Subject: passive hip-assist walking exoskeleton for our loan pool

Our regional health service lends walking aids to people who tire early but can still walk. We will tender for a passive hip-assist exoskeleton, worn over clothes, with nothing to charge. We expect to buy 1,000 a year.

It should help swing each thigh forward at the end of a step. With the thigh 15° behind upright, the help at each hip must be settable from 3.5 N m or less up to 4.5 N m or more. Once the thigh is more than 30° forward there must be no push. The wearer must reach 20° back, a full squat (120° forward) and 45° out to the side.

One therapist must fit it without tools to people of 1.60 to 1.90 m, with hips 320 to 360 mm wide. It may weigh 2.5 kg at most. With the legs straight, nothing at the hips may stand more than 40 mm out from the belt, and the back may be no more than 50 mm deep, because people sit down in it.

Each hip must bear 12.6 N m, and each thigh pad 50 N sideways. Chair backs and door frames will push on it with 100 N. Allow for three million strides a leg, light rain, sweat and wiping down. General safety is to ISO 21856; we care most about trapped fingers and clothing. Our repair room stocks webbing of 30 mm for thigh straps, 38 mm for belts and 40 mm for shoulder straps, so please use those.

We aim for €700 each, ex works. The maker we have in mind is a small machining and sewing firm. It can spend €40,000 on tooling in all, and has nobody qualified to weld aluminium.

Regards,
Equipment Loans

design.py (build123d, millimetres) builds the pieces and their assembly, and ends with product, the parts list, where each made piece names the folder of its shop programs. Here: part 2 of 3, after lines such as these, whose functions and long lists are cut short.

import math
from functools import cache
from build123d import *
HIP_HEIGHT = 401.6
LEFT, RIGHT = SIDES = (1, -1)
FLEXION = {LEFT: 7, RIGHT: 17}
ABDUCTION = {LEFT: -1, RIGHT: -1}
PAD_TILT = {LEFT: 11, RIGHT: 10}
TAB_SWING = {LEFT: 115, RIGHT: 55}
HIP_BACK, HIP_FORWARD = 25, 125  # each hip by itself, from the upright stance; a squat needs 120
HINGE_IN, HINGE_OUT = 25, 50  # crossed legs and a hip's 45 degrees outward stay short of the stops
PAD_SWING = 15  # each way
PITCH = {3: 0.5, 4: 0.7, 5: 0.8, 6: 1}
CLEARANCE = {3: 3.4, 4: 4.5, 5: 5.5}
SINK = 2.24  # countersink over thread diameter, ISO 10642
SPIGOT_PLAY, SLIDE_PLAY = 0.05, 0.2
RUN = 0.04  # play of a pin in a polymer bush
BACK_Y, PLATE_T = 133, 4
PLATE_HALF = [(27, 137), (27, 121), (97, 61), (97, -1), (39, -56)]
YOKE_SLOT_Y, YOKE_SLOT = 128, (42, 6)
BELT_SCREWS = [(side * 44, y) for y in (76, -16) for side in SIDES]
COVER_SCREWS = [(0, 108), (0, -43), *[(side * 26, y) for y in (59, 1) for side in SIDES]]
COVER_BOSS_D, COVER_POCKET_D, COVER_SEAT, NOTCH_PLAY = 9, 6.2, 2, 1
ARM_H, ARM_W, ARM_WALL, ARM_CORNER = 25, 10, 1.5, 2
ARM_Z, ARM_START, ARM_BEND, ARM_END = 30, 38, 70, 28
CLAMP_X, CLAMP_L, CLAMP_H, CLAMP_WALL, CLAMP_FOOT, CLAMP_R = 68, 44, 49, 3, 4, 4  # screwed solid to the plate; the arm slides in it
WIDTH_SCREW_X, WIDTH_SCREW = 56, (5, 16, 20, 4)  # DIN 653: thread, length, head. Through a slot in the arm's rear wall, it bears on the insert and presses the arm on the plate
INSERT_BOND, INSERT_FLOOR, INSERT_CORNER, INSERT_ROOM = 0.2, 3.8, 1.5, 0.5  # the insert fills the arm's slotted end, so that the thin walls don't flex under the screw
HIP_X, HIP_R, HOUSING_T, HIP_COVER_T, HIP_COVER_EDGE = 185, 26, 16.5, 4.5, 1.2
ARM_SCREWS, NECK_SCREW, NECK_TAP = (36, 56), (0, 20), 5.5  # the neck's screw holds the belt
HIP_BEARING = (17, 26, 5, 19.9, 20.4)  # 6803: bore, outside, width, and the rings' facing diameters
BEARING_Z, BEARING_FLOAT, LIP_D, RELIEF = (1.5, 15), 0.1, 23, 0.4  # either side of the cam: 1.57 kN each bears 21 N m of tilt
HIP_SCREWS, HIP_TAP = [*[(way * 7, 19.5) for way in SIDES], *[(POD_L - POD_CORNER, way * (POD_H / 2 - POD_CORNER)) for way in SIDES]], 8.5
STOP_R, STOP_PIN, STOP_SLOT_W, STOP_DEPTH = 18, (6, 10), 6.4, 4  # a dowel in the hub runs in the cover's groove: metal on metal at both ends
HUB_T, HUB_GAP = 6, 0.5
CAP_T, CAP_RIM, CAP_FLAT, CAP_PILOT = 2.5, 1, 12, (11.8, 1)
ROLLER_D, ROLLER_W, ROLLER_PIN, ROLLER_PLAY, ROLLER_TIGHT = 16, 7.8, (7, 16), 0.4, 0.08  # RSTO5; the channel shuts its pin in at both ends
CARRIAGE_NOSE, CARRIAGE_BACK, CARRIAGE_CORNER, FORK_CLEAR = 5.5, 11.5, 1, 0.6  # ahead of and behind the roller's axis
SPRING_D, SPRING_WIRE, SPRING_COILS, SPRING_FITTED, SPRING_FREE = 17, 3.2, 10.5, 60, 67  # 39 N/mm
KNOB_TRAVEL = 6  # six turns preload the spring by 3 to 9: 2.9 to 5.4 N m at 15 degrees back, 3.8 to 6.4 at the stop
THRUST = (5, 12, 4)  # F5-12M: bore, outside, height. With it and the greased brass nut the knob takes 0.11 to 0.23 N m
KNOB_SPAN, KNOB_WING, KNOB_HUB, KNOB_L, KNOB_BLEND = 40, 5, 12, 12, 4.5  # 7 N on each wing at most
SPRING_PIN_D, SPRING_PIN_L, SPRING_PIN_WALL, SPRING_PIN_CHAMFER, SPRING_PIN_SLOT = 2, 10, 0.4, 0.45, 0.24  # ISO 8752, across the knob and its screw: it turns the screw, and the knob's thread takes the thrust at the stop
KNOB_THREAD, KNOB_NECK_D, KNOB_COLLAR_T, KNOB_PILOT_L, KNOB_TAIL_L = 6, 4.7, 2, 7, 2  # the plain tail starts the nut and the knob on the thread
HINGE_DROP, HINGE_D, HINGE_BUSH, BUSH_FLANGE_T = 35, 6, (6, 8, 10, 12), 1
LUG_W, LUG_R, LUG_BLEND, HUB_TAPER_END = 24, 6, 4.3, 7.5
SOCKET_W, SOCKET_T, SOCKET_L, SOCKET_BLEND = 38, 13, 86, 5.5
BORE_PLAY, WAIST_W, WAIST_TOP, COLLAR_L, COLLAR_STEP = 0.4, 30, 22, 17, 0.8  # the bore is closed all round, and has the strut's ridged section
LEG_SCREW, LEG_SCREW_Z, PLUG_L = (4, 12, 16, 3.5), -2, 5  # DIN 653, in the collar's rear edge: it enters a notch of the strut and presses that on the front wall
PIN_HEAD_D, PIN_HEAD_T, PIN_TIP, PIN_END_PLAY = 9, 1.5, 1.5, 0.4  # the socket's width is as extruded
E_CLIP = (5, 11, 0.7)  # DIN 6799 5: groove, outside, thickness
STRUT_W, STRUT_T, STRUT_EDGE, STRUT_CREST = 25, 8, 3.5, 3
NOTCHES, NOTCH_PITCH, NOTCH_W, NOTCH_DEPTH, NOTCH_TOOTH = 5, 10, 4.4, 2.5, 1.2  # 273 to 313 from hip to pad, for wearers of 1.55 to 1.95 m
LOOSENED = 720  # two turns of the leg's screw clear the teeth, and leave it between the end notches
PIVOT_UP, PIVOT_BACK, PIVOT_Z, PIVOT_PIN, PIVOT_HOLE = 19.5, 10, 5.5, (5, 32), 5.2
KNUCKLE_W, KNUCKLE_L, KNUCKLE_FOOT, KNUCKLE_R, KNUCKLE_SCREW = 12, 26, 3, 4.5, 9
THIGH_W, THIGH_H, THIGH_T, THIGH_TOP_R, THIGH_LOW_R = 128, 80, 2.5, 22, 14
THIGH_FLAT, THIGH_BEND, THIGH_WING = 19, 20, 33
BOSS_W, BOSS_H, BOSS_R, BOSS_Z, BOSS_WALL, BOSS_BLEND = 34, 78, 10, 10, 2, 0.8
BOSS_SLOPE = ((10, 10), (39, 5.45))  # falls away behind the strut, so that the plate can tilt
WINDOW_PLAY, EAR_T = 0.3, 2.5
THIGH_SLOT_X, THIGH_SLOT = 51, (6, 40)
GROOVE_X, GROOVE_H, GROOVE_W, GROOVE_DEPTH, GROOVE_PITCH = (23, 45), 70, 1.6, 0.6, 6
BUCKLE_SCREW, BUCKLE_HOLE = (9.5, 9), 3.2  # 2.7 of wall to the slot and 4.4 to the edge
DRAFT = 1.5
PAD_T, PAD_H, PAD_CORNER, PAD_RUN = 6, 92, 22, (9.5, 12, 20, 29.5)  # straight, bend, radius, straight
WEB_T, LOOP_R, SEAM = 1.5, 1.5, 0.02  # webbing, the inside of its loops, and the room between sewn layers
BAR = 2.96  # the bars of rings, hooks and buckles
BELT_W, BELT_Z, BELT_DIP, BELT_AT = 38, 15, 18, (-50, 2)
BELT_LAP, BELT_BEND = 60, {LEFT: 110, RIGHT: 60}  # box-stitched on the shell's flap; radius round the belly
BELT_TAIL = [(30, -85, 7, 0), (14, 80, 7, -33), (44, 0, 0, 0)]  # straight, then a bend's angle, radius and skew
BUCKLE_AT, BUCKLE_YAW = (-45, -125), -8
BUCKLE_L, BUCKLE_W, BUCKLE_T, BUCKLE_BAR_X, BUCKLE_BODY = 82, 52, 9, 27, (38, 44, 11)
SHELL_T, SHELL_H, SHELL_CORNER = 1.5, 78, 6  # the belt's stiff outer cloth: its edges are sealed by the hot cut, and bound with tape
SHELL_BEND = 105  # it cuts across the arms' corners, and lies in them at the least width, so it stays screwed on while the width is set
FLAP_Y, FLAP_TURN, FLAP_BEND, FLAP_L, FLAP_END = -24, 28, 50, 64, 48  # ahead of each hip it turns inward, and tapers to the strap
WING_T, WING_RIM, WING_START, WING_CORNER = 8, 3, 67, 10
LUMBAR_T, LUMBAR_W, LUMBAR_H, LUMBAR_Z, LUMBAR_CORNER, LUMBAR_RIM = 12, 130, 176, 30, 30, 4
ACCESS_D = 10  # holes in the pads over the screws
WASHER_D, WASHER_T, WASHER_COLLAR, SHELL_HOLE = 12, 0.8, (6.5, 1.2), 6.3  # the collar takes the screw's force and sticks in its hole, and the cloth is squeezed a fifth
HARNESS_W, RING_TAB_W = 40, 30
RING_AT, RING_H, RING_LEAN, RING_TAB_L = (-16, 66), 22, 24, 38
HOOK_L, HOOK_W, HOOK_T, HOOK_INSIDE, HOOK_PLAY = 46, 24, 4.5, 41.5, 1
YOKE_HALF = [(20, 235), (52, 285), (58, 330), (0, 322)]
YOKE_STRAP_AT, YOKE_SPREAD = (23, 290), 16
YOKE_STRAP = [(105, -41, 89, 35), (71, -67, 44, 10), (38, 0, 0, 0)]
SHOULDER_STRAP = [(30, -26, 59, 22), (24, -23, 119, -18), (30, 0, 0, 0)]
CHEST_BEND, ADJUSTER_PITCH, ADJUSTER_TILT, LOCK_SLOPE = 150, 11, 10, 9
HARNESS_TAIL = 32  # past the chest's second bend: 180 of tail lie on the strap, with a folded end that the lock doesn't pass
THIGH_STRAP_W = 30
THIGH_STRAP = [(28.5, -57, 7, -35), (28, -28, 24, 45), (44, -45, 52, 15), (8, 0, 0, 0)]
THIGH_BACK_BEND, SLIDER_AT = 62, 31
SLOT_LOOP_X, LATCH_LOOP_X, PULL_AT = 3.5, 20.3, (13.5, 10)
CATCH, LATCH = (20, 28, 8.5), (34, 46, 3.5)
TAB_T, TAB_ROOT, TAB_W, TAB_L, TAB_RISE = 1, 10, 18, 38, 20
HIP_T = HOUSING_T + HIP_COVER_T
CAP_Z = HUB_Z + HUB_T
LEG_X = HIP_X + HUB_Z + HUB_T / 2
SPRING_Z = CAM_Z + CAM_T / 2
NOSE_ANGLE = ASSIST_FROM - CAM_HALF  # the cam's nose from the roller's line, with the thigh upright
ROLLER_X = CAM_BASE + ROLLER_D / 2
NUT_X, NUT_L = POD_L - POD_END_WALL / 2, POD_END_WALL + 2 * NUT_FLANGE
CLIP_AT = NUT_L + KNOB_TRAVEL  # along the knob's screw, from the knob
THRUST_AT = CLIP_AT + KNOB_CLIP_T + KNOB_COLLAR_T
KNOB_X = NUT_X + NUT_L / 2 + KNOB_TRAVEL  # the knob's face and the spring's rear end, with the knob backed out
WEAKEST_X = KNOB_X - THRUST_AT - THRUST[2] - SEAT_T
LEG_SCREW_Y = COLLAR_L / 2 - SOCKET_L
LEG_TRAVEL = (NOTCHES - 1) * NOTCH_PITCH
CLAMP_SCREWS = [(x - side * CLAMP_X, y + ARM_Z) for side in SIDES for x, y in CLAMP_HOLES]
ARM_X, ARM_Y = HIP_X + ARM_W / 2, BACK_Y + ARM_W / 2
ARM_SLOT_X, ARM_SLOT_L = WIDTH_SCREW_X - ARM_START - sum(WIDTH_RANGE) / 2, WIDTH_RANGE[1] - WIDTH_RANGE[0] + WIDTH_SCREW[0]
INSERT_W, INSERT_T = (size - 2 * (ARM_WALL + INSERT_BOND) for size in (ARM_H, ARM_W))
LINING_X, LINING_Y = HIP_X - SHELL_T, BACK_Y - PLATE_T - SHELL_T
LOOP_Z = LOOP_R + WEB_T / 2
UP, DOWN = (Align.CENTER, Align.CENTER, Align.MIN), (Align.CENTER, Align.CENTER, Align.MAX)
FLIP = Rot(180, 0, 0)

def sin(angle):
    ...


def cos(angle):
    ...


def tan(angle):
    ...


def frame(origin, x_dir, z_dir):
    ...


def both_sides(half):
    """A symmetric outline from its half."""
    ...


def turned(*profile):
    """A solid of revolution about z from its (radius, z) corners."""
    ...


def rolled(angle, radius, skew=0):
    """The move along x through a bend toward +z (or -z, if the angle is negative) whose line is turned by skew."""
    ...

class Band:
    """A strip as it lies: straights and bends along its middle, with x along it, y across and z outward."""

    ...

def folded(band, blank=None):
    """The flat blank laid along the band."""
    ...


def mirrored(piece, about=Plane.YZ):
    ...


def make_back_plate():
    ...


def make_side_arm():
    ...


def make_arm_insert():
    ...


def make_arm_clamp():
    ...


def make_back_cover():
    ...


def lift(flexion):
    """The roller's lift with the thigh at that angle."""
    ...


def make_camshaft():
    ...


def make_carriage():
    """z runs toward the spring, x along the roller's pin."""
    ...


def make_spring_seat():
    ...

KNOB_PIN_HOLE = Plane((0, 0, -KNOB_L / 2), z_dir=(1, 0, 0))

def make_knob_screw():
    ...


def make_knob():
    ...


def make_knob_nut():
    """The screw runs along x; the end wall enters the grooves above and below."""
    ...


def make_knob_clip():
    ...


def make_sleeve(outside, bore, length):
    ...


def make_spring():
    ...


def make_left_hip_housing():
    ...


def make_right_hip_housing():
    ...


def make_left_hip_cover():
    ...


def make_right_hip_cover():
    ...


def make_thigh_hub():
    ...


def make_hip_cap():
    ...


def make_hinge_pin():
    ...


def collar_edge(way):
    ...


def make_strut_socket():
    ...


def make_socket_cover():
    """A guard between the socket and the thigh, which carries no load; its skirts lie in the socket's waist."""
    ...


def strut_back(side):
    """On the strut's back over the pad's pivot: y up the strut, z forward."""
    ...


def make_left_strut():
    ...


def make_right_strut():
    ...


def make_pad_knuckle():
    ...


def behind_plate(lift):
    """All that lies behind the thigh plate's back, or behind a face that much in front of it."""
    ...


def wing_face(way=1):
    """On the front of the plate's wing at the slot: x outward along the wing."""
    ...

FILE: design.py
def boss_body(inset):
    (y0, z0), (y1, z1) = BOSS_SLOPE
    with BuildPart() as boss:
        with BuildSketch():
            RectangleRounded(BOSS_W - 2 * inset, BOSS_H - 2 * inset, BOSS_R - inset)
        extrude(amount=BOSS_Z - inset, taper=DRAFT)
        with BuildSketch(Plane.YZ):
            Polygon((y0, z0 - inset), (y1, z1 - inset), (y1, z0 + 1), (y0, z0 + 1), align=None)
        extrude(amount=BOSS_W, both=True, mode=Mode.SUBTRACT)
        if not inset:
            fillet([e for e in boss.edges() if e.bounding_box().min.Z > THIGH_T and (abs(e.center().X) > 1 or abs(e.center().Y) > BOSS_H / 3)], 1.2)
    return boss.part


def knuckle_window(more=0):
    with BuildPart() as window:
        with BuildSketch(Plane.XY.offset(BOSS_Z + (-BOSS_WALL / 2 if more else 1))):
            RectangleRounded(KNUCKLE_W + 2 * (WINDOW_PLAY + more) + 0.3, KNUCKLE_L + 3.6 + 2 * more, 1 + more)
        extrude(amount=-BOSS_Z + (BOSS_WALL / 2 if more else -1), taper=0.8)
    return window.part


@cache
def thigh_plate_moulding():
    with BuildPart() as plate:
        with BuildSketch() as outline:
            Rectangle(THIGH_W, THIGH_H)
            fillet(outline.vertices().group_by(Axis.Y)[-1], THIGH_TOP_R)
            fillet(outline.vertices().group_by(Axis.Y)[0], THIGH_LOW_R)
            with Locations((THIGH_SLOT_X, 0), (-THIGH_SLOT_X, 0)):
                RectangleRounded(*THIGH_SLOT, 2.5, mode=Mode.SUBTRACT)  # for 30 mm webbing
        extrude(amount=THIGH_H / 2, both=True)
        add(behind_plate(THIGH_T), mode=Mode.INTERSECT)
        add(behind_plate(0), mode=Mode.SUBTRACT)
        with BuildPart(mode=Mode.PRIVATE) as grooves:
            with BuildSketch():
                for side in SIDES:
                    for row in range(-7, 8):
                        middle, rise = sum(GROOVE_X) / 2, row * GROOVE_PITCH
                        x0, x1 = max(GROOVE_X[0], middle - GROOVE_H / 2 - rise), min(GROOVE_X[1], middle + GROOVE_H / 2 - rise)
                        with Locations((side * (x0 + x1) / 2, rise + (x0 + x1) / 2 - middle)):
                            SlotCenterToCenter((x1 - x0) / cos(45), GROOVE_W, rotation=side * 45)
            extrude(amount=THIGH_H / 2, both=True)
            add(behind_plate(THIGH_T - GROOVE_DEPTH), mode=Mode.SUBTRACT)
        add(grooves.part, mode=Mode.SUBTRACT)
        add(boss_body(0))
        fillet([e for e in plate.edges() if abs(e.center().Z - THIGH_T) < 1e-3 and abs(e.center().X) < BOSS_W / 2 and abs(e.center().Y) < BOSS_H / 2], BOSS_BLEND)
        add(boss_body(BOSS_WALL), mode=Mode.SUBTRACT)
        add(knuckle_window(EAR_T))
        add(knuckle_window(), mode=Mode.SUBTRACT)
    return plate.part


BUCKLE_SCREWS = [(BUCKLE_SCREW[0], way * BUCKLE_SCREW[1]) for way in SIDES]


def make_thigh_plate():
    with BuildPart() as plate:
        add(thigh_plate_moulding())
        with Locations(Plane((0, 0, PIVOT_Z), z_dir=(1, 0, 0))):
            Hole(PIVOT_HOLE / 2, BOSS_W)
        with Locations(*[wing_face(way) * Pos(at) for way in SIDES for at in BUCKLE_SCREWS]):  # both wings: one plate serves either leg
            Hole(BUCKLE_HOLE / 2, THIGH_T + 1)
    return plate.part


# ---------------------------------------------------------------- Belt, pads and straps
def thigh_pad_band():
    flat, angle, radius, end = PAD_RUN
    rows = [(THIGH_FLAT, -THIGH_WING, THIGH_BEND - PAD_T, 0), (flat, -angle, radius, 0), (end, 0, 0, 0)]
    return Band(Pos(0, 0, -PAD_T / 2), PAD_H, PAD_T).run(rows).turned().run(rows)


def thigh_pad_blank():
    return thigh_pad_band().blank(PAD_CORNER)


def make_thigh_pad():
    return folded(thigh_pad_band(), thigh_pad_blank())


BELT_PLANE = Pos(0, *BELT_AT) * Rot(BELT_DIP, 0, 0)
BUCKLE = BELT_PLANE * Pos(*BUCKLE_AT) * Rot(0, 0, BUCKLE_YAW) * Rot(90, 0, 0)


def flap(side):
    """On the outside of the shell's flap, at the end of its bend: x along the belt's strap."""
    bend = (BELT_PLANE.inverse() * Pos(0, FLAP_Y, BELT_Z)).position.Y
    return BELT_PLANE * frame((side * HIP_X, bend, 0), (0, -1, 0), (side, 0, 0)) * rolled(-FLAP_TURN, FLAP_BEND + SHELL_T)


def round_the_hip(start, inset, side):
    """The rows of a layer that lies that far inside the shell, from that x on the back."""
    return [(LINING_X - SHELL_BEND - start, -90, SHELL_BEND - inset, 0), (LINING_Y - SHELL_BEND - FLAP_Y, -FLAP_TURN, FLAP_BEND - inset, -side * BELT_DIP), (FLAP_L + BELT_W / 2, 0, 0, 0)]


def flap_corners(band, side, rim):
    """In the band's flat: where the flap leaves its lower edge, the flap's end, and where it joins the upper edge."""
    ends = [band.unrolled(*(flap(side) * Pos(FLAP_L + rim, way * side * (FLAP_END / 2 + rim))).position) for way in SIDES]
    x, y = band.unrolled(*(flap(side) * Pos(SHELL_CORNER, 0)).position)
    low, high = [(x - side * (edge - y) * tan(BELT_DIP), edge) for edge in (band.width / 2, -band.width / 2)]
    return [low, *ends, high]


def shell_band():
    start = frame((0, LINING_Y + SHELL_T / 2, BELT_Z), (-1, 0, 0), (0, 1, 0))
    return Band(start, SHELL_H, SHELL_T).run(round_the_hip(0, 0, RIGHT)).turned().run(round_the_hip(0, 0, LEFT))


def shell_blank():
    band = shell_band()
    with BuildSketch() as flat:
        Polygon(*flap_corners(band, RIGHT, 0), *flap_corners(band, LEFT, 0)[::-1], align=None)
        fillet(flat.vertices(), SHELL_CORNER)
        with Locations(band.unrolled(0, LINING_Y, LUMBAR_Z)):
            RectangleRounded(LUMBAR_W - 2 * LUMBAR_RIM, LUMBAR_H - 2 * LUMBAR_RIM, LUMBAR_CORNER - 2 * LUMBAR_RIM)
        with Locations(*[band.unrolled(x, LINING_Y, z) for x, z in BELT_SCREWS], *[band.unrolled(side * HIP_X, *NECK_SCREW) for side in SIDES]):
            Circle(SHELL_HOLE / 2, mode=Mode.SUBTRACT)
    return flat.sketch


def make_belt_shell():
    return folded(shell_band(), shell_blank())


def washer_profile():
    (collar, high), r = WASHER_COLLAR, WASHER_D / 2
    return [(collar / 2, 0), (collar / 2, -high), (r, -high), (r, -high - WASHER_T)]


def make_belt_washer():
    profile, bore = washer_profile(), CLEARANCE[4] / 2
    return turned((bore, 0), *profile, (bore, profile[-1][1]))


def wing_band():
    start = frame((WING_START, LINING_Y - WING_T / 2, BELT_Z), (1, 0, 0), (0, 1, 0))
    return Band(start, SHELL_H + 2 * WING_RIM, WING_T).run(round_the_hip(WING_START, WING_T, LEFT))


def wing_blank():
    band = wing_band()
    with BuildSketch() as flat:
        Polygon((0, -band.width / 2), *flap_corners(band, LEFT, WING_RIM)[::-1], (0, band.width / 2), align=None)
        fillet(flat.vertices(), WING_CORNER)
        with Locations(band.unrolled(HIP_X, *NECK_SCREW)):
            Circle(ACCESS_D / 2, mode=Mode.SUBTRACT)
    return flat.sketch


@cache
def make_left_wing():
    return folded(wing_band(), wing_blank())


def make_right_wing():
    return mirrored(make_left_wing())


def lumbar_blank():
    with BuildSketch() as flat:
        RectangleRounded(LUMBAR_W, LUMBAR_H, LUMBAR_CORNER)
        with Locations(*[(x, z - LUMBAR_Z) for x, z in BELT_SCREWS]):
            Circle(ACCESS_D / 2, mode=Mode.SUBTRACT)
    return flat.sketch


def make_lumbar_pad():
    with BuildPart() as pad:
        extrude(lumbar_blank(), LUMBAR_T)
    return pad.part


def belt_band(side):
    start = flap(side) * Pos(FLAP_L - BELT_LAP, 0, SEAM + WEB_T / 2)
    bar = BUCKLE * Pos(side * BUCKLE_BAR_X, 0, WEB_T / 2) * Rot(0, 0, 90 + 90 * side)
    band = Band(start, BELT_W).meet(bar, BELT_BEND[side])
    if side == LEFT:
        return band.loop(1, BUCKLE_L / 2 - BUCKLE_BAR_X + 1, 34).hem(-1)
    return band.bend(180, LOOP_R).run(BELT_TAIL).hem(1)  # the long tail hangs


def make_left_belt_strap():
    return folded(belt_band(LEFT))


def make_right_belt_strap():
    return folded(belt_band(RIGHT))


def ring_tab_band():
    return Band(Pos(-RING_TAB_L, 0, -LOOP_Z), RING_TAB_W).ahead(RING_TAB_L).loop(1, 0, RING_TAB_L - 9)


def make_ring_tab():
    return folded(ring_tab_band())


def ring_tab_place(side):
    return frame((side * (HIP_X + SEAM + WEB_T / 2 + LOOP_Z), *RING_AT), (0, 0, 1), (side, 0, 0))


def yoke_band():
    bar = YOKE_SLOT_Y + YOKE_SLOT[1] / 2
    start = frame((0, BACK_Y + SEAM + WEB_T / 2, bar), (0, 0, -1), (0, 1, 0))
    return Band(start, HARNESS_W).loop(-1, PLATE_HALF[0][1] - bar + 1, 40, PLATE_T / 2 + SEAM).turned().ahead(YOKE_HALF[-2][1] - bar)


def yoke_blank():
    band = yoke_band()
    with BuildSketch() as flat:
        half = [(HARNESS_W / 2, 0)] + [(x, band.unrolled(0, BACK_Y + WEB_T, z)[0]) for x, z in YOKE_HALF]
        Polygon(*[(along, across) for across, along in both_sides(half)][::-1], align=None)
        fillet([v for v in flat.vertices() if v.X > 0], 12)
    return flat.sketch


def make_yoke():
    return folded(yoke_band(), yoke_blank())


@cache
def harness():
    """The left side from the yoke to the ring: rear strap, adjuster, front strap and hook."""
    start = frame((YOKE_STRAP_AT[0], BACK_Y + 2 * SEAM + 1.5 * WEB_T, YOKE_STRAP_AT[1]), (sin(YOKE_SPREAD), 0, cos(YOKE_SPREAD)), (0, 1, 0))
    rear = Band(start, HARNESS_W).run(YOKE_STRAP)
    adjuster = rear.end * Pos(0, 0, -LOOP_Z) * Rot(0, ADJUSTER_TILT, 0) * Pos(ADJUSTER_PITCH, 0, 0)
    rear.loop(-1, 2, 22)
    leaving = adjuster * Rot(0, LOCK_SLOPE, 0) * Pos(0, 0, -LOOP_Z)  # the loaded run presses the tail on the adjuster's front bar, which locks it
    tail = Band(leaving * Rot(0, 0, 180), HARNESS_W).loop(1, 0, 1).lie_on(Band(leaving, HARNESS_W).run(SHOULDER_STRAP))
    front = tail.ahead(HARNESS_TAIL).hem(-1).turned().run(SHOULDER_STRAP)
    front.hang((ring_tab_place(LEFT) * Rot(0, -RING_LEAN, 0) * Pos(RING_H, 0, 0)).position, CHEST_BEND, HOOK_INSIDE - BAR / 2 - HOOK_PLAY)
    hook = front.end * Pos(0, 0, -LOOP_Z)
    return rear, adjuster, front.loop(-1, 2, 50), hook


def on_side(side, place):
    """A place on the left, or its mirror image for a piece that is the same on both sides."""
    plane = Plane(place)
    return frame(*(Vector(side * v.X, v.Y, v.Z) for v in (plane.origin, plane.x_dir, plane.z_dir)))


@cache
def make_left_yoke_strap():
    return folded(harness()[0])


def make_right_yoke_strap():
    return mirrored(make_left_yoke_strap())


@cache
def make_left_shoulder_strap():
    return folded(harness()[2])


def make_right_shoulder_strap():
    return mirrored(make_left_shoulder_strap())


@cache
def thigh_band():
    """From the slider's middle bar through the plate's slot at +x, back over itself and round the thigh to the buckle at -x; and the slider's place."""
    corner = THIGH_STRAP[0]
    start = wing_face() * Pos(SLOT_LOOP_X, 0, SEAM + WEB_T / 2)
    half = Band(start, THIGH_STRAP_W).run(THIGH_STRAP).aim((-1, 0, 0), THIGH_BACK_BEND)
    half.ahead(half.end.position.X)
    back = [(length, angle, radius, -skew) for length, angle, radius, skew in half.rows()[:0:-1]]
    last = corner[0] + SLOT_LOOP_X - LATCH_LOOP_X
    bend, _, _, angle, radius, skew = half.stretches[3]
    slider = half.stretches[4][0] * Pos(SLIDER_AT, 0, 0)
    doubled = Band(start * Rot(0, 0, 180), THIGH_STRAP_W).loop_at_corner(corner, 1)
    x, y, _ = Plane(bend).to_local_coords(doubled.end.position)
    doubled.ahead(y * tan(skew) - x).bend(-angle, radius - WEB_T - SEAM, -skew)
    doubled.ahead(-Plane(slider).to_local_coords(doubled.end.position).X).loop(1, 0, 6)
    band = doubled.turned().run(half.rows()).run(back).ahead(last)
    return band.loop_at_corner((last, *corner[1:3], -corner[3]), 12), slider


@cache
def make_right_thigh_strap():
    return folded(thigh_band()[0])


def make_left_thigh_strap():
    return mirrored(make_right_thigh_strap())


def pull_tab_band():
    return Band(Pos(0, 0, LOOP_R + TAB_T / 2) * Rot(0, 0, 180), TAB_ROOT, TAB_T).loop(-1, 0, 8).turned().ahead(TAB_L + TAB_W / 2)


def pull_tab_blank():
    root = pull_tab_band().length - TAB_L - TAB_W / 2 + 4
    tip = Pos(root + TAB_L - 4, TAB_RISE) * Rot(0, 0, math.degrees(math.atan2(TAB_RISE, TAB_L)))
    with BuildSketch() as flat:
        Polygon((0, -TAB_ROOT / 2), (root + 6, -TAB_ROOT / 2), *[tuple((tip * Pos(0, way * TAB_W / 2)).position)[:2] for way in (-1, 1)], (root, TAB_ROOT / 2), (0, TAB_ROOT / 2), align=None)
        fillet([v for v in flat.vertices() if v.X > 0], 2)
    return flat.sketch


def make_pull_tab():
    return folded(pull_tab_band(), pull_tab_blank())


# ---------------------------------------------------------------- Bought parts
def make_screw(d, length, head, key):
    """head: (radius, z) corners from the shank up; key: across flats."""
    tip, top = 0.12 * d, max(z for _, z in head)
    with BuildPart() as screw:
        add(turned((0, -length), (d / 2 - tip, -length), (d / 2, tip - length), *head, (0, top)))
        with BuildSketch(Plane.XY.offset(top)):
            RegularPolygon(key / 2, 6, major_radius=False)
        extrude(amount=-0.35 * d, mode=Mode.SUBTRACT)
    return screw.part


def make_cap_screw(d, length):
    r = {3: 5.5}[d] / 2
    return make_screw(d, length, [(d / 2, 0), (r, 0), (r, 0.9 * d), (r - 0.08 * d, d)], {3: 2.5}[d])


def make_button_screw(d, length):
    return make_screw(d, length, [(d / 2, 0), (0.95 * d, 0), (0.95 * d, 0.08 * d), (0.86 * d, 0.22 * d), (0.39 * d, 0.55 * d)], {3: 2, 4: 2.5, 5: 3}[d])


def make_sunk_screw(d, length):
    return make_screw(d, length, [(d / 2, (1 - SINK) * d / 2), (SINK * d / 2, 0)], {3: 2, 5: 3}[d])


def make_thumb_screw(d, length, head, high):
    with BuildPart() as screw:
        Cylinder(head / 2, high, align=UP)
        chamfer(screw.edges().filter_by(GeomType.CIRCLE), 0.12 * high)
        with Locations((0, 0, high / 2)), PolarLocations(head / 2, 2 * head):
            Box(0.6, 0.6, high, rotation=(0, 0, 45), mode=Mode.SUBTRACT)  # straight knurl
        Cylinder(d / 2, length, align=DOWN)
        chamfer(screw.faces().sort_by(Axis.Z)[0].edges(), 0.6 * PITCH[d])
    return screw.part


def make_set_screw(d, length):
    return make_screw(d, length, [(d / 2, 0)], d / 2)


def make_tapping_screw():
    return turned((0, -9.5), (0.3, -9.5), (1.45, -7.2), (1.45, 0), (2.75, 0), (2.75, 1.4), (1.8, 2.4), (0, 2.4))


def make_pin(d, length):
    with BuildPart() as pin:
        Cylinder(d / 2, length, align=UP)
        chamfer(pin.edges().filter_by(GeomType.CIRCLE), d / 10)
    return pin.part


def make_inner_ring(bearing):
    return make_sleeve(bearing[3], bearing[0], bearing[2])


def make_outer_ring(bearing):
    return make_sleeve(bearing[1], bearing[4], bearing[2])


def make_thrust_washer():
    """Either washer of the thrust bearing, with its half of the balls' room."""
    return make_sleeve(THRUST[1], THRUST[0], THRUST[2] / 2)


def make_spring_pin_pin():
    with BuildPart() as pin:
        with Locations((0, 0, -SPRING_PIN_L / 2)):
            Cylinder(SPRING_PIN_D / 2, SPRING_PIN_L)
            chamfer(pin.edges().filter_by(GeomType.CIRCLE), SPRING_PIN_CHAMFER, 0.5 * SPRING_PIN_WALL)
            Cylinder(SPRING_PIN_D / 2 - SPRING_PIN_WALL, SPRING_PIN_L, mode=Mode.SUBTRACT)
        with Locations((0, -SPRING_PIN_D / 2, -SPRING_PIN_L / 2)):
            Box(SPRING_PIN_SLOT, SPRING_PIN_D, SPRING_PIN_L, mode=Mode.SUBTRACT)
    return pin.part


def make_flanged_bush(bore, outside, length, flange):
    end = BUSH_FLANGE_T - length
    return turned((bore / 2, end), (outside / 2 - 0.3, end), (outside / 2, end + 0.5), (outside / 2, 0), (flange / 2, 0), (flange / 2, BUSH_FLANGE_T), (bore / 2, BUSH_FLANGE_T))


def make_e_clip(groove, outside, thick):
    with BuildPart() as clip:
        with BuildSketch():
            Circle(outside / 2)
            Circle(groove / 2, mode=Mode.SUBTRACT)
            Rectangle(outside, 0.82 * groove, align=(Align.MIN, Align.CENTER), mode=Mode.SUBTRACT)
        extrude(amount=thick)
    return clip.part


def make_roller():
    return make_sleeve(ROLLER_D, ROLLER_PIN[0] + RUN, ROLLER_W)


def wire_frame(outline):
    """A flat fitting with round bars."""
    with BuildPart() as fitting:
        extrude(outline, BAR / 2, both=True)
        fillet(fitting.faces().filter_by(Axis.Z).edges(), BAR / 2 - 0.03)
    return fitting.part


def make_d_ring():
    wide = RING_TAB_W + 4 + BAR
    with BuildSketch() as outline:
        with Locations((RING_H - wide / 2, 0)):
            Circle(wide / 2, mode=Mode.ADD)
            Rectangle(wide, wide, align=(Align.MAX, Align.CENTER), mode=Mode.SUBTRACT)
        Rectangle(RING_H - wide / 2, wide, align=(Align.MIN, Align.CENTER))
        fillet(outline.vertices().group_by(Axis.X)[0], 3)
    return wire_frame(offset(outline.sketch, BAR / 2) - offset(outline.sketch, -BAR / 2))


def make_adjuster():
    with BuildSketch() as outline:
        RectangleRounded(2 * ADJUSTER_PITCH + BAR, HARNESS_W + 3 + 2 * BAR, 1.5 + BAR)
        with GridLocations(ADJUSTER_PITCH, 0, 2, 1):
            RectangleRounded(ADJUSTER_PITCH - BAR, HARNESS_W + 3, 1.5, mode=Mode.SUBTRACT)
    return wire_frame(outline.sketch)


def make_snap_hook():
    with BuildSketch() as eye:
        with Locations((4, 0)):
            RectangleRounded(8 + BAR, HARNESS_W + 3 + 2 * BAR, 1.5 + BAR)
            RectangleRounded(8 - BAR, HARNESS_W + 3, 1.5, mode=Mode.SUBTRACT)
    with BuildPart() as hook:
        with BuildSketch():
            with Locations((HOOK_L, 0)):
                SlotOverall(HOOK_L - 6.5, HOOK_W, align=(Align.MAX, Align.CENTER))
            with Locations((HOOK_INSIDE, 0)):
                SlotOverall(HOOK_INSIDE - 12, HOOK_W - 9, align=(Align.MAX, Align.CENTER), mode=Mode.SUBTRACT)
        extrude(amount=HOOK_T / 2, both=True)
        fillet(hook.faces().filter_by(Axis.Z).edges(), 1.8)
        with Locations((22, -HOOK_W / 2, 0)):  # the mouth, with its wire gate
            Box(16, HOOK_W, HOOK_T + 1, mode=Mode.SUBTRACT)
        with Locations((22, 3 - HOOK_W / 2, 0)):
            Cylinder(0.7, 20, rotation=(0, 90, 0))
        add(wire_frame(eye.sketch))
    return hook.part


def buckle_end():
    """The ladder at each end of the belt buckle: the webbing goes round its middle bar and back under the outer one."""
    inner, slot = BUCKLE_BODY[0] / 2, BELT_W + 2
    with BuildPart() as ladder:
        with BuildSketch():
            with Locations((inner, 0)):
                RectangleRounded(BUCKLE_L / 2 - inner, BUCKLE_W, 6, align=(Align.MIN, Align.CENTER))
        extrude(amount=BUCKLE_T)
        fillet(ladder.edges().group_by(Axis.Z)[-1], 2)
        with Locations((BUCKLE_BAR_X + 1, 0)):
            Box(13, slot, BUCKLE_T, align=UP, mode=Mode.SUBTRACT)
        with Locations((BUCKLE_BAR_X, 0)):
            Box(BUCKLE_L, slot, 2 * LOOP_Z + WEB_T + SEAM, align=(Align.MIN, Align.CENTER, Align.MIN), mode=Mode.SUBTRACT)
        with Locations((BUCKLE_BAR_X, 0, LOOP_Z + WEB_T / 2)):
            Cylinder(LOOP_R - SEAM, slot + 2, rotation=(90, 0, 0))
    return ladder.part


def buckle_tongue(play):
    with BuildPart() as tongue:
        with Locations((-BUCKLE_BODY[0] / 2 - 1, 0, 3)):
            Box(26 + play, 30 + 2 * play, 4 + 2 * play, align=(Align.MIN, Align.CENTER, Align.CENTER))
    return tongue.part


def make_buckle_socket():
    length, width, thick = BUCKLE_BODY
    with BuildPart() as socket:
        with Locations((0.6, 0)):
            Box(length + 1, width, thick, align=UP)
        fillet(socket.edges().group_by(Axis.Z)[-1], 3)
        with BuildSketch(Plane.XY.offset(thick)):
            RectangleRounded(24, 28, 5)  # the release button
        extrude(amount=1.5, taper=30)
        add(buckle_end())
        add(buckle_tongue(0.05), mode=Mode.SUBTRACT)
    return socket.part


def make_buckle_plug():
    with BuildPart() as plug:
        mirror(buckle_end(), Plane.YZ)
        add(buckle_tongue(0))
    return plug.part


def make_thigh_catch():
    length, width, height = CATCH
    with BuildPart() as catch:
        with BuildSketch():
            with Locations((BUCKLE_SCREW[0] + 3 - length / 2, 0)):
                RectangleRounded(length, width, 4)
        extrude(amount=height)
        fillet(catch.edges().group_by(Axis.Z)[-1], 1.5)
        with Locations(*BUCKLE_SCREWS):
            Cylinder(1.1, height - 1, align=UP, mode=Mode.SUBTRACT)
    return catch.part

def make_thigh_latch():
    length, width, thick = LATCH
    end, slot = LATCH_LOOP_X + 3, THIGH_STRAP_W + 2
    with BuildPart() as latch:
        with BuildSketch() as outline:
            with Locations((end, 0)):
                Rectangle(length, width, align=(Align.MAX, Align.CENTER))
                fillet(outline.vertices().group_by(Axis.X)[0], 18)
                fillet(outline.vertices().group_by(Axis.X)[-1], 3)
                Rectangle(7, slot, align=(Align.MAX, Align.CENTER), mode=Mode.SUBTRACT)
            with Locations((BUCKLE_SCREW[0] + 3 - CATCH[0] / 2, 0)):
                RectangleRounded(CATCH[0] + 0.1, CATCH[1] + 0.1, 4, mode=Mode.SUBTRACT)
        extrude(amount=thick)
        with Locations(*[(LATCH_LOOP_X, way * (slot / 2 + 2), 1) for way in SIDES]):
            Box(5, 4, 4.5, align=DOWN)
        with Locations((LATCH_LOOP_X, 0, SEAM + WEB_T / 2 - LOOP_Z)):
            Cylinder(LOOP_R - SEAM, slot + 2, rotation=(90, 0, 0))
        with Locations(*[(PULL_AT[0] + 1, way * (TAB_ROOT / 2 + 2), 0) for way in SIDES]):
            Box(3.4, 2.5, PULL_AT[1] + 2, align=UP)
        with Locations((PULL_AT[0] + 1, 0, PULL_AT[1])):
            Cylinder(LOOP_R - SEAM, TAB_ROOT + 4, rotation=(90, 0, 0))
    return latch.part


def make_strap_slider():
    length, slot, top, bar = 16, THIGH_STRAP_W + 4, 3, -WEB_T - SEAM - LOOP_Z
    with BuildPart() as slider:
        with BuildSketch(Plane.XY.offset(top)):
            RectangleRounded(length, slot + 6, 3)
        extrude(amount=bar - LOOP_R - 0.3 - top)
        fillet(slider.faces().filter_by(Axis.Z).edges(), 1)
        with Locations((0, 0, WEB_T / 2 + SEAM)):
            Box(length, slot, length, align=DOWN, mode=Mode.SUBTRACT)
        Box(length - 6, slot, top, align=UP, mode=Mode.SUBTRACT)
        with Locations((0, 0, bar)):
            Cylinder(LOOP_R - SEAM, slot + 2, rotation=(90, 0, 0))
    return slider.part


# ---------------------------------------------------------------- Places
WAIST = Pos(0, 0, HIP_HEIGHT)
BACK = WAIST * frame((0, BACK_Y, 0), (-1, 0, 0), (0, 1, 0))


def hip(side):
    return WAIST * frame((side * HIP_X, 0, 0), (0, 1, 0), (side, 0, 0))


def camshaft(side):
    return hip(side) * Rot(0, 0, side * (NOSE_ANGLE - FLEXION[side]))


def spring_line(side, x, way=1):
    """On the spring's axis, with z backward (or forward) and x outward."""
    return hip(side) * frame((x, 0, SPRING_Z), (0, 0, 1), (way, 0, 0))


def roller_x(side):
    return ROLLER_X + lift(FLEXION[side])


def roller(side):
    return hip(side) * Pos(roller_x(side), 0, SPRING_Z)


def setting(side):
    """How far the knob is screwed in: to where the spring has its fitted length."""
    return WEAKEST_X - roller_x(side) - CARRIAGE_BACK - SPRING_FITTED


def knob(side):
    return spring_line(side, KNOB_X - setting(side), -1)


def spring_ends(side):
    return spring_line(side, roller_x(side) + CARRIAGE_BACK), spring_line(side, WEAKEST_X - setting(side), -1)


def thigh(side):
    return WAIST * Pos(side * LEG_X, 0, 0) * Rot(-FLEXION[side], 0, 0)


def leg(side):
    return thigh(side) * Pos(0, 0, -HINGE_DROP) * Rot(0, -side * ABDUCTION[side], 0)


def socket(side):
    return leg(side) * frame((0, 0, 0), (0, side, 0), (side, 0, 0))


def leg_screw(side):
    """Under the head, with the tip on the floor of the strut's first notch."""
    tip = STRUT_W / 2 - NOTCH_DEPTH - BORE_PLAY / 2
    return socket(side) * collar_edge(side) * Pos(0, 0, tip + LEG_SCREW[1] - SOCKET_W / 2)


def arm_end(side):
    return WAIST * Pos(0, 0, ARM_Z) * Rot(0, 90 - 90 * side, 0) * Pos(ARM_START, ARM_Y)


def width_screw(side):
    return BACK * Pos(-side * WIDTH_SCREW_X, ARM_Z, ARM_WALL + INSERT_BOND + INSERT_FLOOR + WIDTH_SCREW[1])


def hinge(side):
    """On the side hinge, with z backward along its pin."""
    return thigh(side) * Pos(0, 0, -HINGE_DROP) * Rot(-90, 0, 0)


def pivot(side):
    return leg(side) * strut_back(side) * Pos(0, 0, -PIVOT_BACK)


def pad(side):
    return pivot(side) * Rot(-PAD_TILT[side], 0, 0) * Pos(0, 0, -PIVOT_Z)


def belt_fixings():
    """Where the belt is screwed to the frame; z points at the wearer."""
    return [BACK * Pos(x, y, -PLATE_T) * FLIP for x, y in BELT_SCREWS] + [hip(side) * Pos(NECK_SCREW[0], side * NECK_SCREW[1]) * FLIP for side in SIDES]


def pull_tab_place(side):
    return pad(side) * wing_face(side) * Pos(PULL_AT[0] + 1, 0, PULL_AT[1]) * Rot(0, -TAB_SWING[side], 0) * Rot(90 - 90 * side, 0, 0)


if __name__ == "__main__":
    side_arm, arm_clamp, shaft, carriage, spring, spring_seat = make_side_arm(), make_arm_clamp(), make_camshaft(), make_carriage(), make_spring(), make_spring_seat()
    thigh_hub, hip_cap = make_thigh_hub(), make_hip_cap()
    hinge_pin, strut_socket, socket_cover, knuckle = make_hinge_pin(), make_strut_socket(), make_socket_cover(), make_pad_knuckle()
    thigh_plate, thigh_pad, pull_tab, ring_tab = make_thigh_plate(), make_thigh_pad(), make_pull_tab(), make_ring_tab()
    hip_bearings = [hip(side) * Pos(0, 0, z) for side in SIDES for z in BEARING_Z]

    assembly = Compound(children=[
        BACK * make_back_plate(),  # Back plate-1
        *[arm_end(side) * side_arm for side in SIDES],  # Side arm
        *[arm_end(side) * frame((ARM_SLOT_X, -INSERT_T / 2, 0), (1, 0, 0), (0, 1, 0)) * make_arm_insert() for side in SIDES],  # Arm insert
        *[BACK * Pos(-side * CLAMP_X, ARM_Z) * Rot(0, 0, 90 - 90 * side) * FLIP * arm_clamp for side in SIDES],  # Arm clamp
        *[BACK * Pos(x, y, CLAMP_FOOT) * make_button_screw(4, 8) for x, y in CLAMP_SCREWS],  # Clamp screw
        *[width_screw(side) * make_thumb_screw(*WIDTH_SCREW) for side in SIDES],  # Width screw
        BACK * make_back_cover(),  # Back cover-1
        *[BACK * Pos(x, y, COVER_SEAT) * make_cap_screw(3, 6) for x, y in COVER_SCREWS],  # Cover screw

        hip(LEFT) * make_left_hip_housing(),  # Left hip housing-1
        hip(RIGHT) * make_right_hip_housing(),  # Right hip housing-1
        hip(LEFT) * make_left_hip_cover(),  # Left hip cover-1
        hip(RIGHT) * make_right_hip_cover(),  # Right hip cover-1
        *[hip(side) * Pos(x, side * y, HIP_T) * make_sunk_screw(3, 12) for side in SIDES for x, y in HIP_SCREWS],  # Hip screw
        *[hip(side) * Pos(x, side * ARM_Z, ARM_W) * make_button_screw(5, 8) for side in SIDES for x in ARM_SCREWS],  # Arm screw
        *[place * make_inner_ring(HIP_BEARING) for place in hip_bearings],  # Hip bearing inner ring
        *[place * make_outer_ring(HIP_BEARING) for place in hip_bearings],  # Hip bearing outer ring
        *[camshaft(side) * shaft for side in SIDES],  # Camshaft
        *[spring_line(side, roller_x(side)) * carriage for side in SIDES],  # Carriage
        *[roller(side) * Pos(0, 0, -ROLLER_PIN[1] / 2) * make_pin(*ROLLER_PIN) for side in SIDES],  # Roller pin
        *[roller(side) * Pos(0, 0, -ROLLER_W / 2) * make_roller() for side in SIDES],  # Roller
        *[spring_ends(side)[0] * spring for side in SIDES],  # Spring
        *[spring_ends(side)[1] * spring_seat for side in SIDES],  # Spring seat
        *[knob(side) * Pos(0, 0, THRUST_AT + THRUST[2] / 2) * make_thrust_washer() for side in SIDES],  # Thrust bearing seat washer
        *[knob(side) * Pos(0, 0, THRUST_AT) * make_thrust_washer() for side in SIDES],  # Thrust bearing shaft washer
        *[knob(side) * make_knob_screw() for side in SIDES],  # Knob screw
        *[hip(side) * Pos(NUT_X, 0, SPRING_Z) * Rot(90, 0, 0) * make_knob_nut() for side in SIDES],  # Knob nut
        *[knob(side) * make_knob() for side in SIDES],  # Knob
        *[knob(side) * Location(KNOB_PIN_HOLE) * Pos(0, 0, SPRING_PIN_L / 2) * make_spring_pin_pin() for side in SIDES],  # Knob pin
        *[knob(side) * Pos(0, 0, CLIP_AT) * Rot(0, 0, 90) * make_knob_clip() for side in SIDES],  # Knob clip
        *[thigh(side) * frame((0, 0, 0), (0, 1, 0), (1, 0, 0)) * thigh_hub for side in SIDES],  # Thigh hub
        *[thigh(side) * frame((side * HUB_T / 2, 0, -STOP_R), (0, 1, 0), (-side, 0, 0)) * make_pin(*STOP_PIN) for side in SIDES],  # Stop pin
        *[hip(side) * Pos(0, 0, CAP_Z) * hip_cap for side in SIDES],  # Hip cap
        *[hip(side) * Pos(0, 0, CAP_Z + CAP_T) * make_sunk_screw(5, 12) for side in SIDES],  # Cap screw

        *[hinge(side) * Rot(turn, 0, 0) * Pos(0, 0, LUG_W / 2) * make_flanged_bush(*HINGE_BUSH) for side in SIDES for turn in (0, 180)],  # Hinge bush
        *[hinge(side) * Pos(0, 0, -SOCKET_W / 2) * hinge_pin for side in SIDES],  # Hinge pin
        *[hinge(side) * Pos(0, 0, SOCKET_W / 2 + PIN_END_PLAY + 0.02) * Rot(0, 0, -90) * make_e_clip(*E_CLIP) for side in SIDES],  # Hinge clip
        *[socket(side) * strut_socket for side in SIDES],  # Strut socket
        *[socket(side) * Pos(0, 0, -SOCKET_T / 2) * socket_cover for side in SIDES],  # Socket cover
        *[socket(side) * collar_edge(-side) * make_set_screw(LEG_SCREW[0], PLUG_L) for side in SIDES],  # Socket screw
        *[leg_screw(side) * make_thumb_screw(*LEG_SCREW) for side in SIDES],  # Leg screw
        leg(LEFT) * make_left_strut(),  # Left strut-1
        leg(RIGHT) * make_right_strut(),  # Right strut-1
        *[pivot(side) * frame((0, 0, 0), (0, 1, 0), (1, 0, 0)) * knuckle for side in SIDES],  # Pad knuckle
        *[pivot(side) * Pos(0, way * KNUCKLE_SCREW, PIVOT_BACK - KNUCKLE_FOOT) * FLIP * make_sunk_screw(3, 8) for side in SIDES for way in SIDES],  # Knuckle screw
        *[pivot(side) * Rot(0, 90, 0) * Pos(0, 0, -PIVOT_PIN[1] / 2) * make_pin(*PIVOT_PIN) for side in SIDES],  # Pivot pin

        *[pad(side) * thigh_plate for side in SIDES],  # Thigh plate
        *[pad(side) * thigh_pad for side in SIDES],  # Thigh pad
        *[pad(side) * wing_face(side) * make_thigh_catch() for side in SIDES],  # Thigh catch
        *[pad(side) * wing_face(side) * make_thigh_latch() for side in SIDES],  # Thigh latch
        *[pad(side) * wing_face(side) * Pos(x, y, -THIGH_T) * FLIP * make_tapping_screw() for side in SIDES for x, y in BUCKLE_SCREWS],  # Catch screw
        pad(LEFT) * make_left_thigh_strap(),  # Left thigh strap-1
        pad(RIGHT) * make_right_thigh_strap(),  # Right thigh strap-1
        *[pad(side) * on_side(-side, thigh_band()[1]) * make_strap_slider() for side in SIDES],  # Strap slider
        *[pull_tab_place(side) * pull_tab for side in SIDES],  # Pull tab

        WAIST * make_belt_shell(),  # Belt shell-1
        *[place * FLIP * make_belt_washer() for place in belt_fixings()],  # Belt washer
        *[place * Pos(0, 0, WASHER_COLLAR[1] + WASHER_T) * make_button_screw(4, 6) for place in belt_fixings()],  # Belt screw
        WAIST * make_left_wing(),  # Left wing-1
        WAIST * make_right_wing(),  # Right wing-1
        BACK * Pos(0, LUMBAR_Z, -PLATE_T - SHELL_T - LUMBAR_T) * make_lumbar_pad(),  # Lumbar pad-1
        WAIST * make_left_belt_strap(),  # Left belt strap-1
        WAIST * make_right_belt_strap(),  # Right belt strap-1
        WAIST * BUCKLE * make_buckle_socket(),  # Buckle socket-1
        WAIST * BUCKLE * make_buckle_plug(),  # Buckle plug-1

        *[WAIST * ring_tab_place(side) * ring_tab for side in SIDES],  # Ring tab
        *[WAIST * ring_tab_place(side) * Rot(0, -RING_LEAN, 0) * make_d_ring() for side in SIDES],  # D-ring
        WAIST * make_yoke(),  # Yoke-1
        WAIST * make_left_yoke_strap(),  # Left yoke strap-1
        WAIST * make_right_yoke_strap(),  # Right yoke strap-1
        *[WAIST * on_side(side, harness()[1]) * make_adjuster() for side in SIDES],  # Adjuster
        WAIST * make_left_shoulder_strap(),  # Left shoulder strap-1
        WAIST * make_right_shoulder_strap(),  # Right shoulder strap-1
        *[WAIST * on_side(side, harness()[3]) * make_snap_hook() for side in SIDES],  # Snap hook
    ])

    def made(name, material, finish, **more):
        return {name: {"folder": name.lower().replace(" ", "_"), "material": material, "finish": finish, **more}}

    def bought(name, what, finish, material=None, grams=None, **more):
        return {name: {"bought": what, "finish": finish, **({"material": material} if material else {}), **({"grams": grams} if grams else {}), **more}}

    def thread(male, d, start, end):
        return [{"male": male, "d": d, "pitch": PITCH[d], "from": list(start), "to": list(end)}]

    def copies(name, count):
        return [f"{name}-{k + 1}" for k in range(count)]

    def of(side, name, each=1):
        """One side's copies of a piece that both sides have."""
        return copies(name, 2 * each)[:each] if side == LEFT else copies(name, 2 * each)[each:]

    def one(side, name):
        return of(side, name)[0]

    def own(side, name):
        return f"{HAND[side].title()} {name}-1"

    def put(names, way=None, travel=0, **more):
        return {"put": [names] if isinstance(names, str) else names, **({"from": list(way), "travel": travel} if way else {}), **more}

    def along(place, way=1):
        return list(Plane(place).z_dir * way)

    def hinged(name, on, moves, place, axis, **more):
        return {"name": name, "type": "hinge", "on": on, "moves": moves, "at": list(place.position), "axis": list(axis), **more}

    HAND = {LEFT: "left", RIGHT: "right"}
    ALLOY, STRONG_ALLOY, STAINLESS = "aluminium 6061-T6", "aluminium 7075-T6", "stainless steel 303"
    DARK, GUNMETAL, CLOTH = "#232326 anodised aluminium", "#626267 anodised aluminium", "#232227 fabric"
    REAR, FORE, ABOVE, BELOW, SWING = (0, 1, 0), (0, -1, 0), (0, 0, 1), (0, 0, -1), (-1, 0, 0)
    pieces = [
        made("Back plate", STRONG_ALLOY, DARK), made("Side arm", "aluminium 6063-T6", DARK), made("Arm clamp", STRONG_ALLOY, DARK), made("Back cover", "PC-ABS", "#2c2c30 plastic"),
        made("Arm insert", ALLOY, "aluminium"),
        made("Left hip housing", ALLOY, DARK), made("Right hip housing", ALLOY, DARK), made("Left hip cover", ALLOY, DARK), made("Right hip cover", ALLOY, DARK),
        made("Camshaft", "alloy steel 42CrMo4", "blackened steel"), made("Carriage", "acetal (POM)", "white plastic"), made("Spring", "spring steel", "blackened steel"), made("Spring seat", ALLOY, "aluminium"),
        made("Knob", ALLOY, GUNMETAL, threads=thread(False, KNOB_THREAD, (0, 0, -KNOB_L), (0, 0, 0))), made("Knob clip", "acetal (POM)", "white plastic"),
        made("Knob screw", STAINLESS, "stainless steel", threads=thread(True, KNOB_THREAD, (0, 0, KNOB_TAIL_L - KNOB_L), (0, 0, CLIP_AT - SLIDE_PLAY))),
        made("Knob nut", "brass C360", "brass", threads=thread(False, KNOB_THREAD, (-NUT_L / 2, 0, 0), (NUT_L / 2, 0, 0))),
        made("Thigh hub", STRONG_ALLOY, GUNMETAL), made("Hip cap", ALLOY, DARK), made("Hinge pin", "stainless steel 420", "stainless steel"),
        made("Strut socket", ALLOY, GUNMETAL), made("Socket cover", "PC-ABS", "black plastic"),
        *[made(f"{hand} strut", "aluminium 5052-H32", GUNMETAL) for hand in ("Left", "Right")], made("Pad knuckle", ALLOY, GUNMETAL),
        made("Thigh plate", "PA6", "#a9a7b6 plastic"), made("Pull tab", "fabric", "#ff8a4c fabric"), made("Belt shell", "fabric", CLOTH), made("Belt washer", ALLOY, DARK),
        *[made(name, "foam", CLOTH) for name in ("Thigh pad", "Left wing", "Right wing", "Lumbar pad")],  # EVA faced with mesh
        *[made(f"{hand} {name} strap", "fabric", CLOTH) for name in ("thigh", "belt", "yoke", "shoulder") for hand in ("Left", "Right")],
        made("Ring tab", "fabric", CLOTH), made("Yoke", "fabric", CLOTH),
        *[bought(name, what, "stainless steel") for name, what in (  # screws in metal go in with medium thread locker
            ("Clamp screw", "ISO7380 M4x8"), ("Belt screw", "ISO7380 M4x6"), ("Arm screw", "ISO7380 M5x8"), ("Socket screw", "ISO4026 M4x5"),
            ("Hip screw", "ISO10642 M3x12"), ("Cap screw", "ISO10642 M5x12"), ("Knuckle screw", "ISO10642 M3x8"), ("Catch screw", "TAPPING 2.9x9.5"))],
        bought("Cover screw", "ISO4762 M3x6", "stainless steel"),  # with a dry nylon patch: they pass through the back cover's plastic
        *[bought(name, what, "stainless steel") for name, what in (("Pivot pin", "ISO2338 5x32"), ("Hinge clip", "DIN6799 5"))],
        *[bought(name, f"knurled thumb screw M{d} x {length}, low, head {head} x {high}", "black", STAINLESS, grams, threads=thread(True, d, (0, 0, 0), (0, 0, -length)))
          for name, (d, length, head, high), grams in (("Width screw", WIDTH_SCREW, 11.6), ("Leg screw", LEG_SCREW, 6.3))],
        *[bought(f"Thrust bearing {part} washer", "thrust ball bearing F5-12M, 5 x 12 x 4, 1.2 kN", "bearing steel", "bearing steel", 1.1) for part in ("seat", "shaft")],
        bought("Knob pin", "slotted spring pin ISO 8752 2 x 10, heavy duty, 2.82 kN", "oiled spring steel", "spring steel", 0.146, flexible=True),
        *[bought(f"Hip bearing {ring} ring", "BEARING 6803", "bearing steel") for ring in ("inner", "outer")],  # sealed on both sides
        bought("Stop pin", "hardened dowel pin 6 m6 x 10, steel, ISO 8734", "ground steel", "hardened steel, 60 HRC", 2.2),
        bought("Roller pin", "hardened and ground pin 7 h6 x 16, 60 HRC", "ground steel", "bearing steel", 4.8),
        bought("Roller", "track roller RSTO5 with needle cage, 7 x 16 x 7.8, 2.5 kN", "ground steel", "bearing steel", 8.5),
        bought("Hinge bush", "flanged plain bush 6 x 8 x 10, flange 12, plastic", "dark grey plastic", "filled pa6 with solid lubricant", 0.4),
        bought("Buckle socket", "push-button belt buckle for 38 mm webbing, ladder lock at both ends", "#2b2b30 plastic", "acetal (POM)", 20),
        bought("Buckle plug", "push-button belt buckle for 38 mm webbing, ladder lock at both ends", "#2b2b30 plastic", "acetal (POM)", 10),
        bought("Thigh catch", "magnetic strap buckle for 30 mm webbing, pull release", "#a9a7b6 plastic", "PA6-GF30", 6),
        bought("Thigh latch", "magnetic strap buckle for 30 mm webbing, pull release", "#2b2b30 plastic", "PA6-GF30", 5),
        bought("Strap slider", "three-bar slide for 30 mm webbing", "#55555c plastic", "acetal (POM)", 2),
        bought("Adjuster", "ladder adjuster for 40 mm webbing", "nickel", "zinc", 7),
        bought("Snap hook", "snap hook with eye for 40 mm webbing", "black paint", "zinc", 13),
        bought("D-ring", "welded D-ring for 30 mm webbing", "black paint", "steel", 4.9),
    ]

    bodies, joints, stops = {"frame": []}, [], []  # the side arms count with the frame: they slide only while their thumb screws are slack, and the cloth belt follows them
    joins = [
        ["Lumbar pad-1", "Belt shell-1", "glue"],
        ["Left belt strap-1", "Buckle socket-1", "tie"], ["Right belt strap-1", "Buckle plug-1", "tie"],  # threaded through ladder locks, where the girth is set
    ]
    order = [put("Back plate-1")]
    for side, hand in HAND.items():
        def at(name):
            return one(side, name)

        outward, inward, housing, cover = (side, 0, 0), (-side, 0, 0), own(side, "hip housing"), own(side, "hip cover")
        bodies[f"{hand} hub"] = [*[at(name) for name in ("Thigh hub", "Stop pin", "Camshaft", "Hip cap", "Cap screw")], *of(side, "Hip bearing inner ring", 2), *of(side, "Hinge bush", 2)]
        bodies[f"{hand} carriage"] = [at("Carriage"), at("Roller pin")]
        bodies[f"{hand} roller"] = [at("Roller")]
        bodies[f"{hand} knob"] = [at(name) for name in ("Knob screw", "Knob", "Knob pin", "Knob clip", "Thrust bearing shaft washer")]
        bodies[f"{hand} seat"] = [at("Spring seat"), at("Thrust bearing seat washer")]
        bodies[f"{hand} socket"] = [at(name) for name in ("Strut socket", "Socket cover", "Socket screw", "Hinge pin", "Hinge clip")]
        bodies[f"{hand} leg screw"] = [at("Leg screw")]
        bodies[f"{hand} strut"] = [own(side, "strut"), at("Pad knuckle"), at("Pivot pin"), *of(side, "Knuckle screw", 2)]
        bodies[f"{hand} pad"] = [own(side, "thigh strap"), *[at(name) for name in ("Thigh plate", "Thigh pad", "Thigh catch", "Thigh latch", "Strap slider", "Pull tab")], *of(side, "Catch screw", 2)]
        swing = (-HIP_BACK - FLEXION[side], HIP_FORWARD - FLEXION[side])
        stroke = [lift(end) - lift(FLEXION[side]) for end in (HIP_FORWARD, -HIP_BACK)]
        turns = [360 * (end - setting(side)) / PITCH[KNOB_THREAD] for end in (0, KNOB_TRAVEL)]
        spread = (-HINGE_IN - ABDUCTION[side], HINGE_OUT - ABDUCTION[side])
        reach = ((LEG_SCREW[0] - NOTCH_W) / 2, LEG_TRAVEL + (NOTCH_W - LEG_SCREW[0]) / 2)
        tilt = (-PAD_SWING - PAD_TILT[side], PAD_SWING - PAD_TILT[side])
        joints += [
            {"name": f"{hand} carriage", "type": "slide", "on": "frame", "moves": f"{hand} carriage", "at": list(roller(side).position), "axis": REAR, "range": stroke},
            hinged(f"{hand} roller", f"{hand} carriage", f"{hand} roller", roller(side), SWING),
            {"name": f"{hand} knob", "type": "screw", "on": "frame", "moves": f"{hand} knob", "at": list(spring_line(side, NUT_X).position), "axis": FORE,
             "pitch": PITCH[KNOB_THREAD], "range": turns, "holds_by": [at("Knob screw"), at("Knob nut")]},  # the spring always loads the thread, which locks itself
            hinged(f"{hand} thrust bearing", f"{hand} knob", f"{hand} seat", knob(side) * Pos(0, 0, THRUST_AT + THRUST[2] / 2), FORE),
            hinged(f"{hand} hip", "frame", f"{hand} hub", hip(side) * Pos(0, 0, SPRING_Z), SWING, range=swing, holds_by="load"),
            hinged(f"{hand} side hinge", f"{hand} hub", f"{hand} socket", hinge(side), along(hinge(side), -side), range=spread, holds_by="load", after={f"{HAND[-side]} side hinge": HINGE_OUT}),  # the other leg makes room
            hinged(f"{hand} pad tilt", f"{hand} strut", f"{hand} pad", pivot(side), -Plane(pivot(side)).x_dir, range=tilt, holds_by="load"),
            {"name": f"{hand} leg screw", "type": "screw", "on": f"{hand} socket", "moves": f"{hand} leg screw", "at": list((socket(side) * collar_edge(side)).position), "axis": along(leg_screw(side)),
             "pitch": PITCH[LEG_SCREW[0]], "range": (0, LOOSENED), "holds_by": [at("Leg screw"), own(side, "strut")]},
            {"name": f"{hand} leg length", "type": "slide", "on": f"{hand} socket", "moves": f"{hand} strut", "at": list((socket(side) * Pos(0, LEG_SCREW_Y)).position), "axis": list(Plane(socket(side)).y_dir),
             "range": reach, "after": {f"{hand} leg screw": LOOSENED}, "holds_by": [at("Leg screw"), own(side, "strut")]},
        ]
        stops += [
            *[{"joint": f"{hand} hip", "at": end, "between": [at("Stop pin"), cover]} for end in swing],
            *[{"joint": f"{hand} knob", "at": end, "between": [at(name), at("Knob nut")]} for end, name in zip(turns, ("Knob clip", "Knob"))],
            *[{"joint": f"{hand} leg length", "at": end, "between": [own(side, "strut"), at("Leg screw")]} for end in reach],
            *[{"joint": f"{hand} side hinge", "at": end, "between": [at("Strut socket"), at("Thigh hub")]} for end in spread],
            *[{"joint": f"{hand} pad tilt", "at": end, "between": [at("Thigh plate"), own(side, "strut")]} for end in tilt],
        ]
        joins += [
            *[[at(a), at(b), "press"] for a, b in (("Knob pin", "Knob"), ("Knob pin", "Knob screw"), ("Stop pin", "Thigh hub"), ("Roller pin", "Carriage"), ("Pivot pin", "Pad knuckle"))],
            [at("Knob clip"), at("Knob screw"), "snap"], [at("Socket cover"), at("Strut socket"), "glue"],
            [at("Arm insert"), at("Side arm"), "glue"],  # two-part epoxy all round, with the groove kept clear
            [at("Socket screw"), at("Strut socket"), "glue"],  # a plug, set flush with thread locker
            *[[part, at(host), "press"] for name, host in (("Hip bearing inner ring", "Camshaft"), ("Hinge bush", "Thigh hub")) for part in of(side, name, 2)],  # the outer rings slide into their seats
            [at("Thigh pad"), at("Thigh plate"), "glue"],  # hook-and-loop tape, so that it comes off for washing
            [own(side, "thigh strap"), at("Thigh plate"), "tie"],  # runs freely through the slot
            [own(side, "thigh strap"), at("Strap slider"), "sew"],
            *[[part, at("Thigh latch"), "sew"] for part in (own(side, "thigh strap"), at("Pull tab"))],  # closed loops round its bars, stitched to themselves
            [own(side, "wing"), "Belt shell-1", "glue"], *[[part, "Belt shell-1", "sew"] for part in (own(side, "belt strap"), at("Ring tab"))],  # a box stitch with a cross, over the whole lap
            [own(side, "yoke strap"), "Yoke-1", "sew"], [at("D-ring"), at("Snap hook"), "linked"],  # the D-ring is captive in its tab
            [own(side, "yoke strap"), at("Adjuster"), "tie"], [own(side, "shoulder strap"), at("Snap hook"), "tie"],  # closed loops round a bar, stitched to themselves
            [own(side, "shoulder strap"), at("Adjuster"), "tie"],  # threaded through a ladder lock, where the hips' height is set
        ]
        bearings = [list(pair) for pair in zip(of(side, "Hip bearing inner ring", 2), of(side, "Hip bearing outer ring", 2))]
        order += [  # whatever is pressed is pressed on the bench, before it goes into the hip
            {"group": f"{hand} camshaft", "steps": [put(at("Camshaft")), put(bearings[0], inward, 8), put(bearings[1], outward, 14)]},
            {"group": f"{hand} carriage", "steps": [put(at("Carriage")), put(at("Roller"), FORE, 16), put(at("Roller pin"), outward, 20)]},
            {"group": f"{hand} hub", "steps": [put(at("Thigh hub")), put(at("Stop pin"), inward, 10), *[put(bush, along(hinge(side), way), 20) for bush, way in zip(of(side, "Hinge bush", 2), SIDES)]]},
            {"group": f"{hand} spring", "steps": [  # strung together with the spring at its free length, and the nut run up to the screw's collar
                put(at("Knob screw")), put(at("Knob nut"), REAR, 35), put(at("Knob"), REAR, 14), put(at("Knob pin"), outward, 12),  # the knob is screwed on flush with the tail, and both are drilled together for the pin
                put([at("Thrust bearing shaft washer"), at("Thrust bearing seat washer")], FORE, 10), put(at("Spring seat"), FORE, 6), put(at("Spring"), FORE, 10), put(f"@{hand} carriage", FORE, 10)]},
            {"group": f"{hand} hip", "steps": [
                put(housing), put(f"@{hand} camshaft", outward, 18), put(f"@{hand} spring", outward, 22),
                put(at("Knob clip"), outward, 16),  # after six turns of the knob have preloaded the spring and bared the screw's neck
                put(cover, outward, 14), put(of(side, "Hip screw", 4), outward, 14), put(f"@{hand} hub", outward, 12), put(at("Hip cap"), outward, 5), put(at("Cap screw"), outward, 14)]},
            {"group": f"{hand} arm", "steps": [put(at("Side arm")), put(at("Arm insert"), inward, 50)]},
            put(f"@{hand} arm", REAR, 30), put(at("Arm clamp"), REAR, 15), put(of(side, "Clamp screw", 4), REAR, 22),
            put(f"@{hand} hip", FORE, 40), put(of(side, "Arm screw", 2), outward, 15),
        ]
    order += [
        put("Back cover-1", REAR, 22), put(copies("Cover screw", 6), REAR, 25), put(copies("Width screw", 2), REAR, 22),
        {"group": "belt", "steps": [
            put("Belt shell-1"), *[put(washer, along(place), 10) for washer, place in zip(copies("Belt washer", 6), belt_fixings())],
            *[step for side in SIDES for step in (put(one(side, "Ring tab"), (side, 0, 0), 10), put(one(side, "D-ring"), along=one(side, "Ring tab")), put(own(side, "belt strap"), along(flap(side)), 10))],
            put("Lumbar pad-1", FORE, 15), *[put(own(side, "wing"), (-side, -1, 0), 30) for side in SIDES],
            put("Buckle socket-1", along="Left belt strap-1"), put("Buckle plug-1", along="Right belt strap-1")]},
        put("@belt", ABOVE, 190), *[put(screw, along(place), 20) for screw, place in zip(copies("Belt screw", 6), belt_fixings())],
    ]
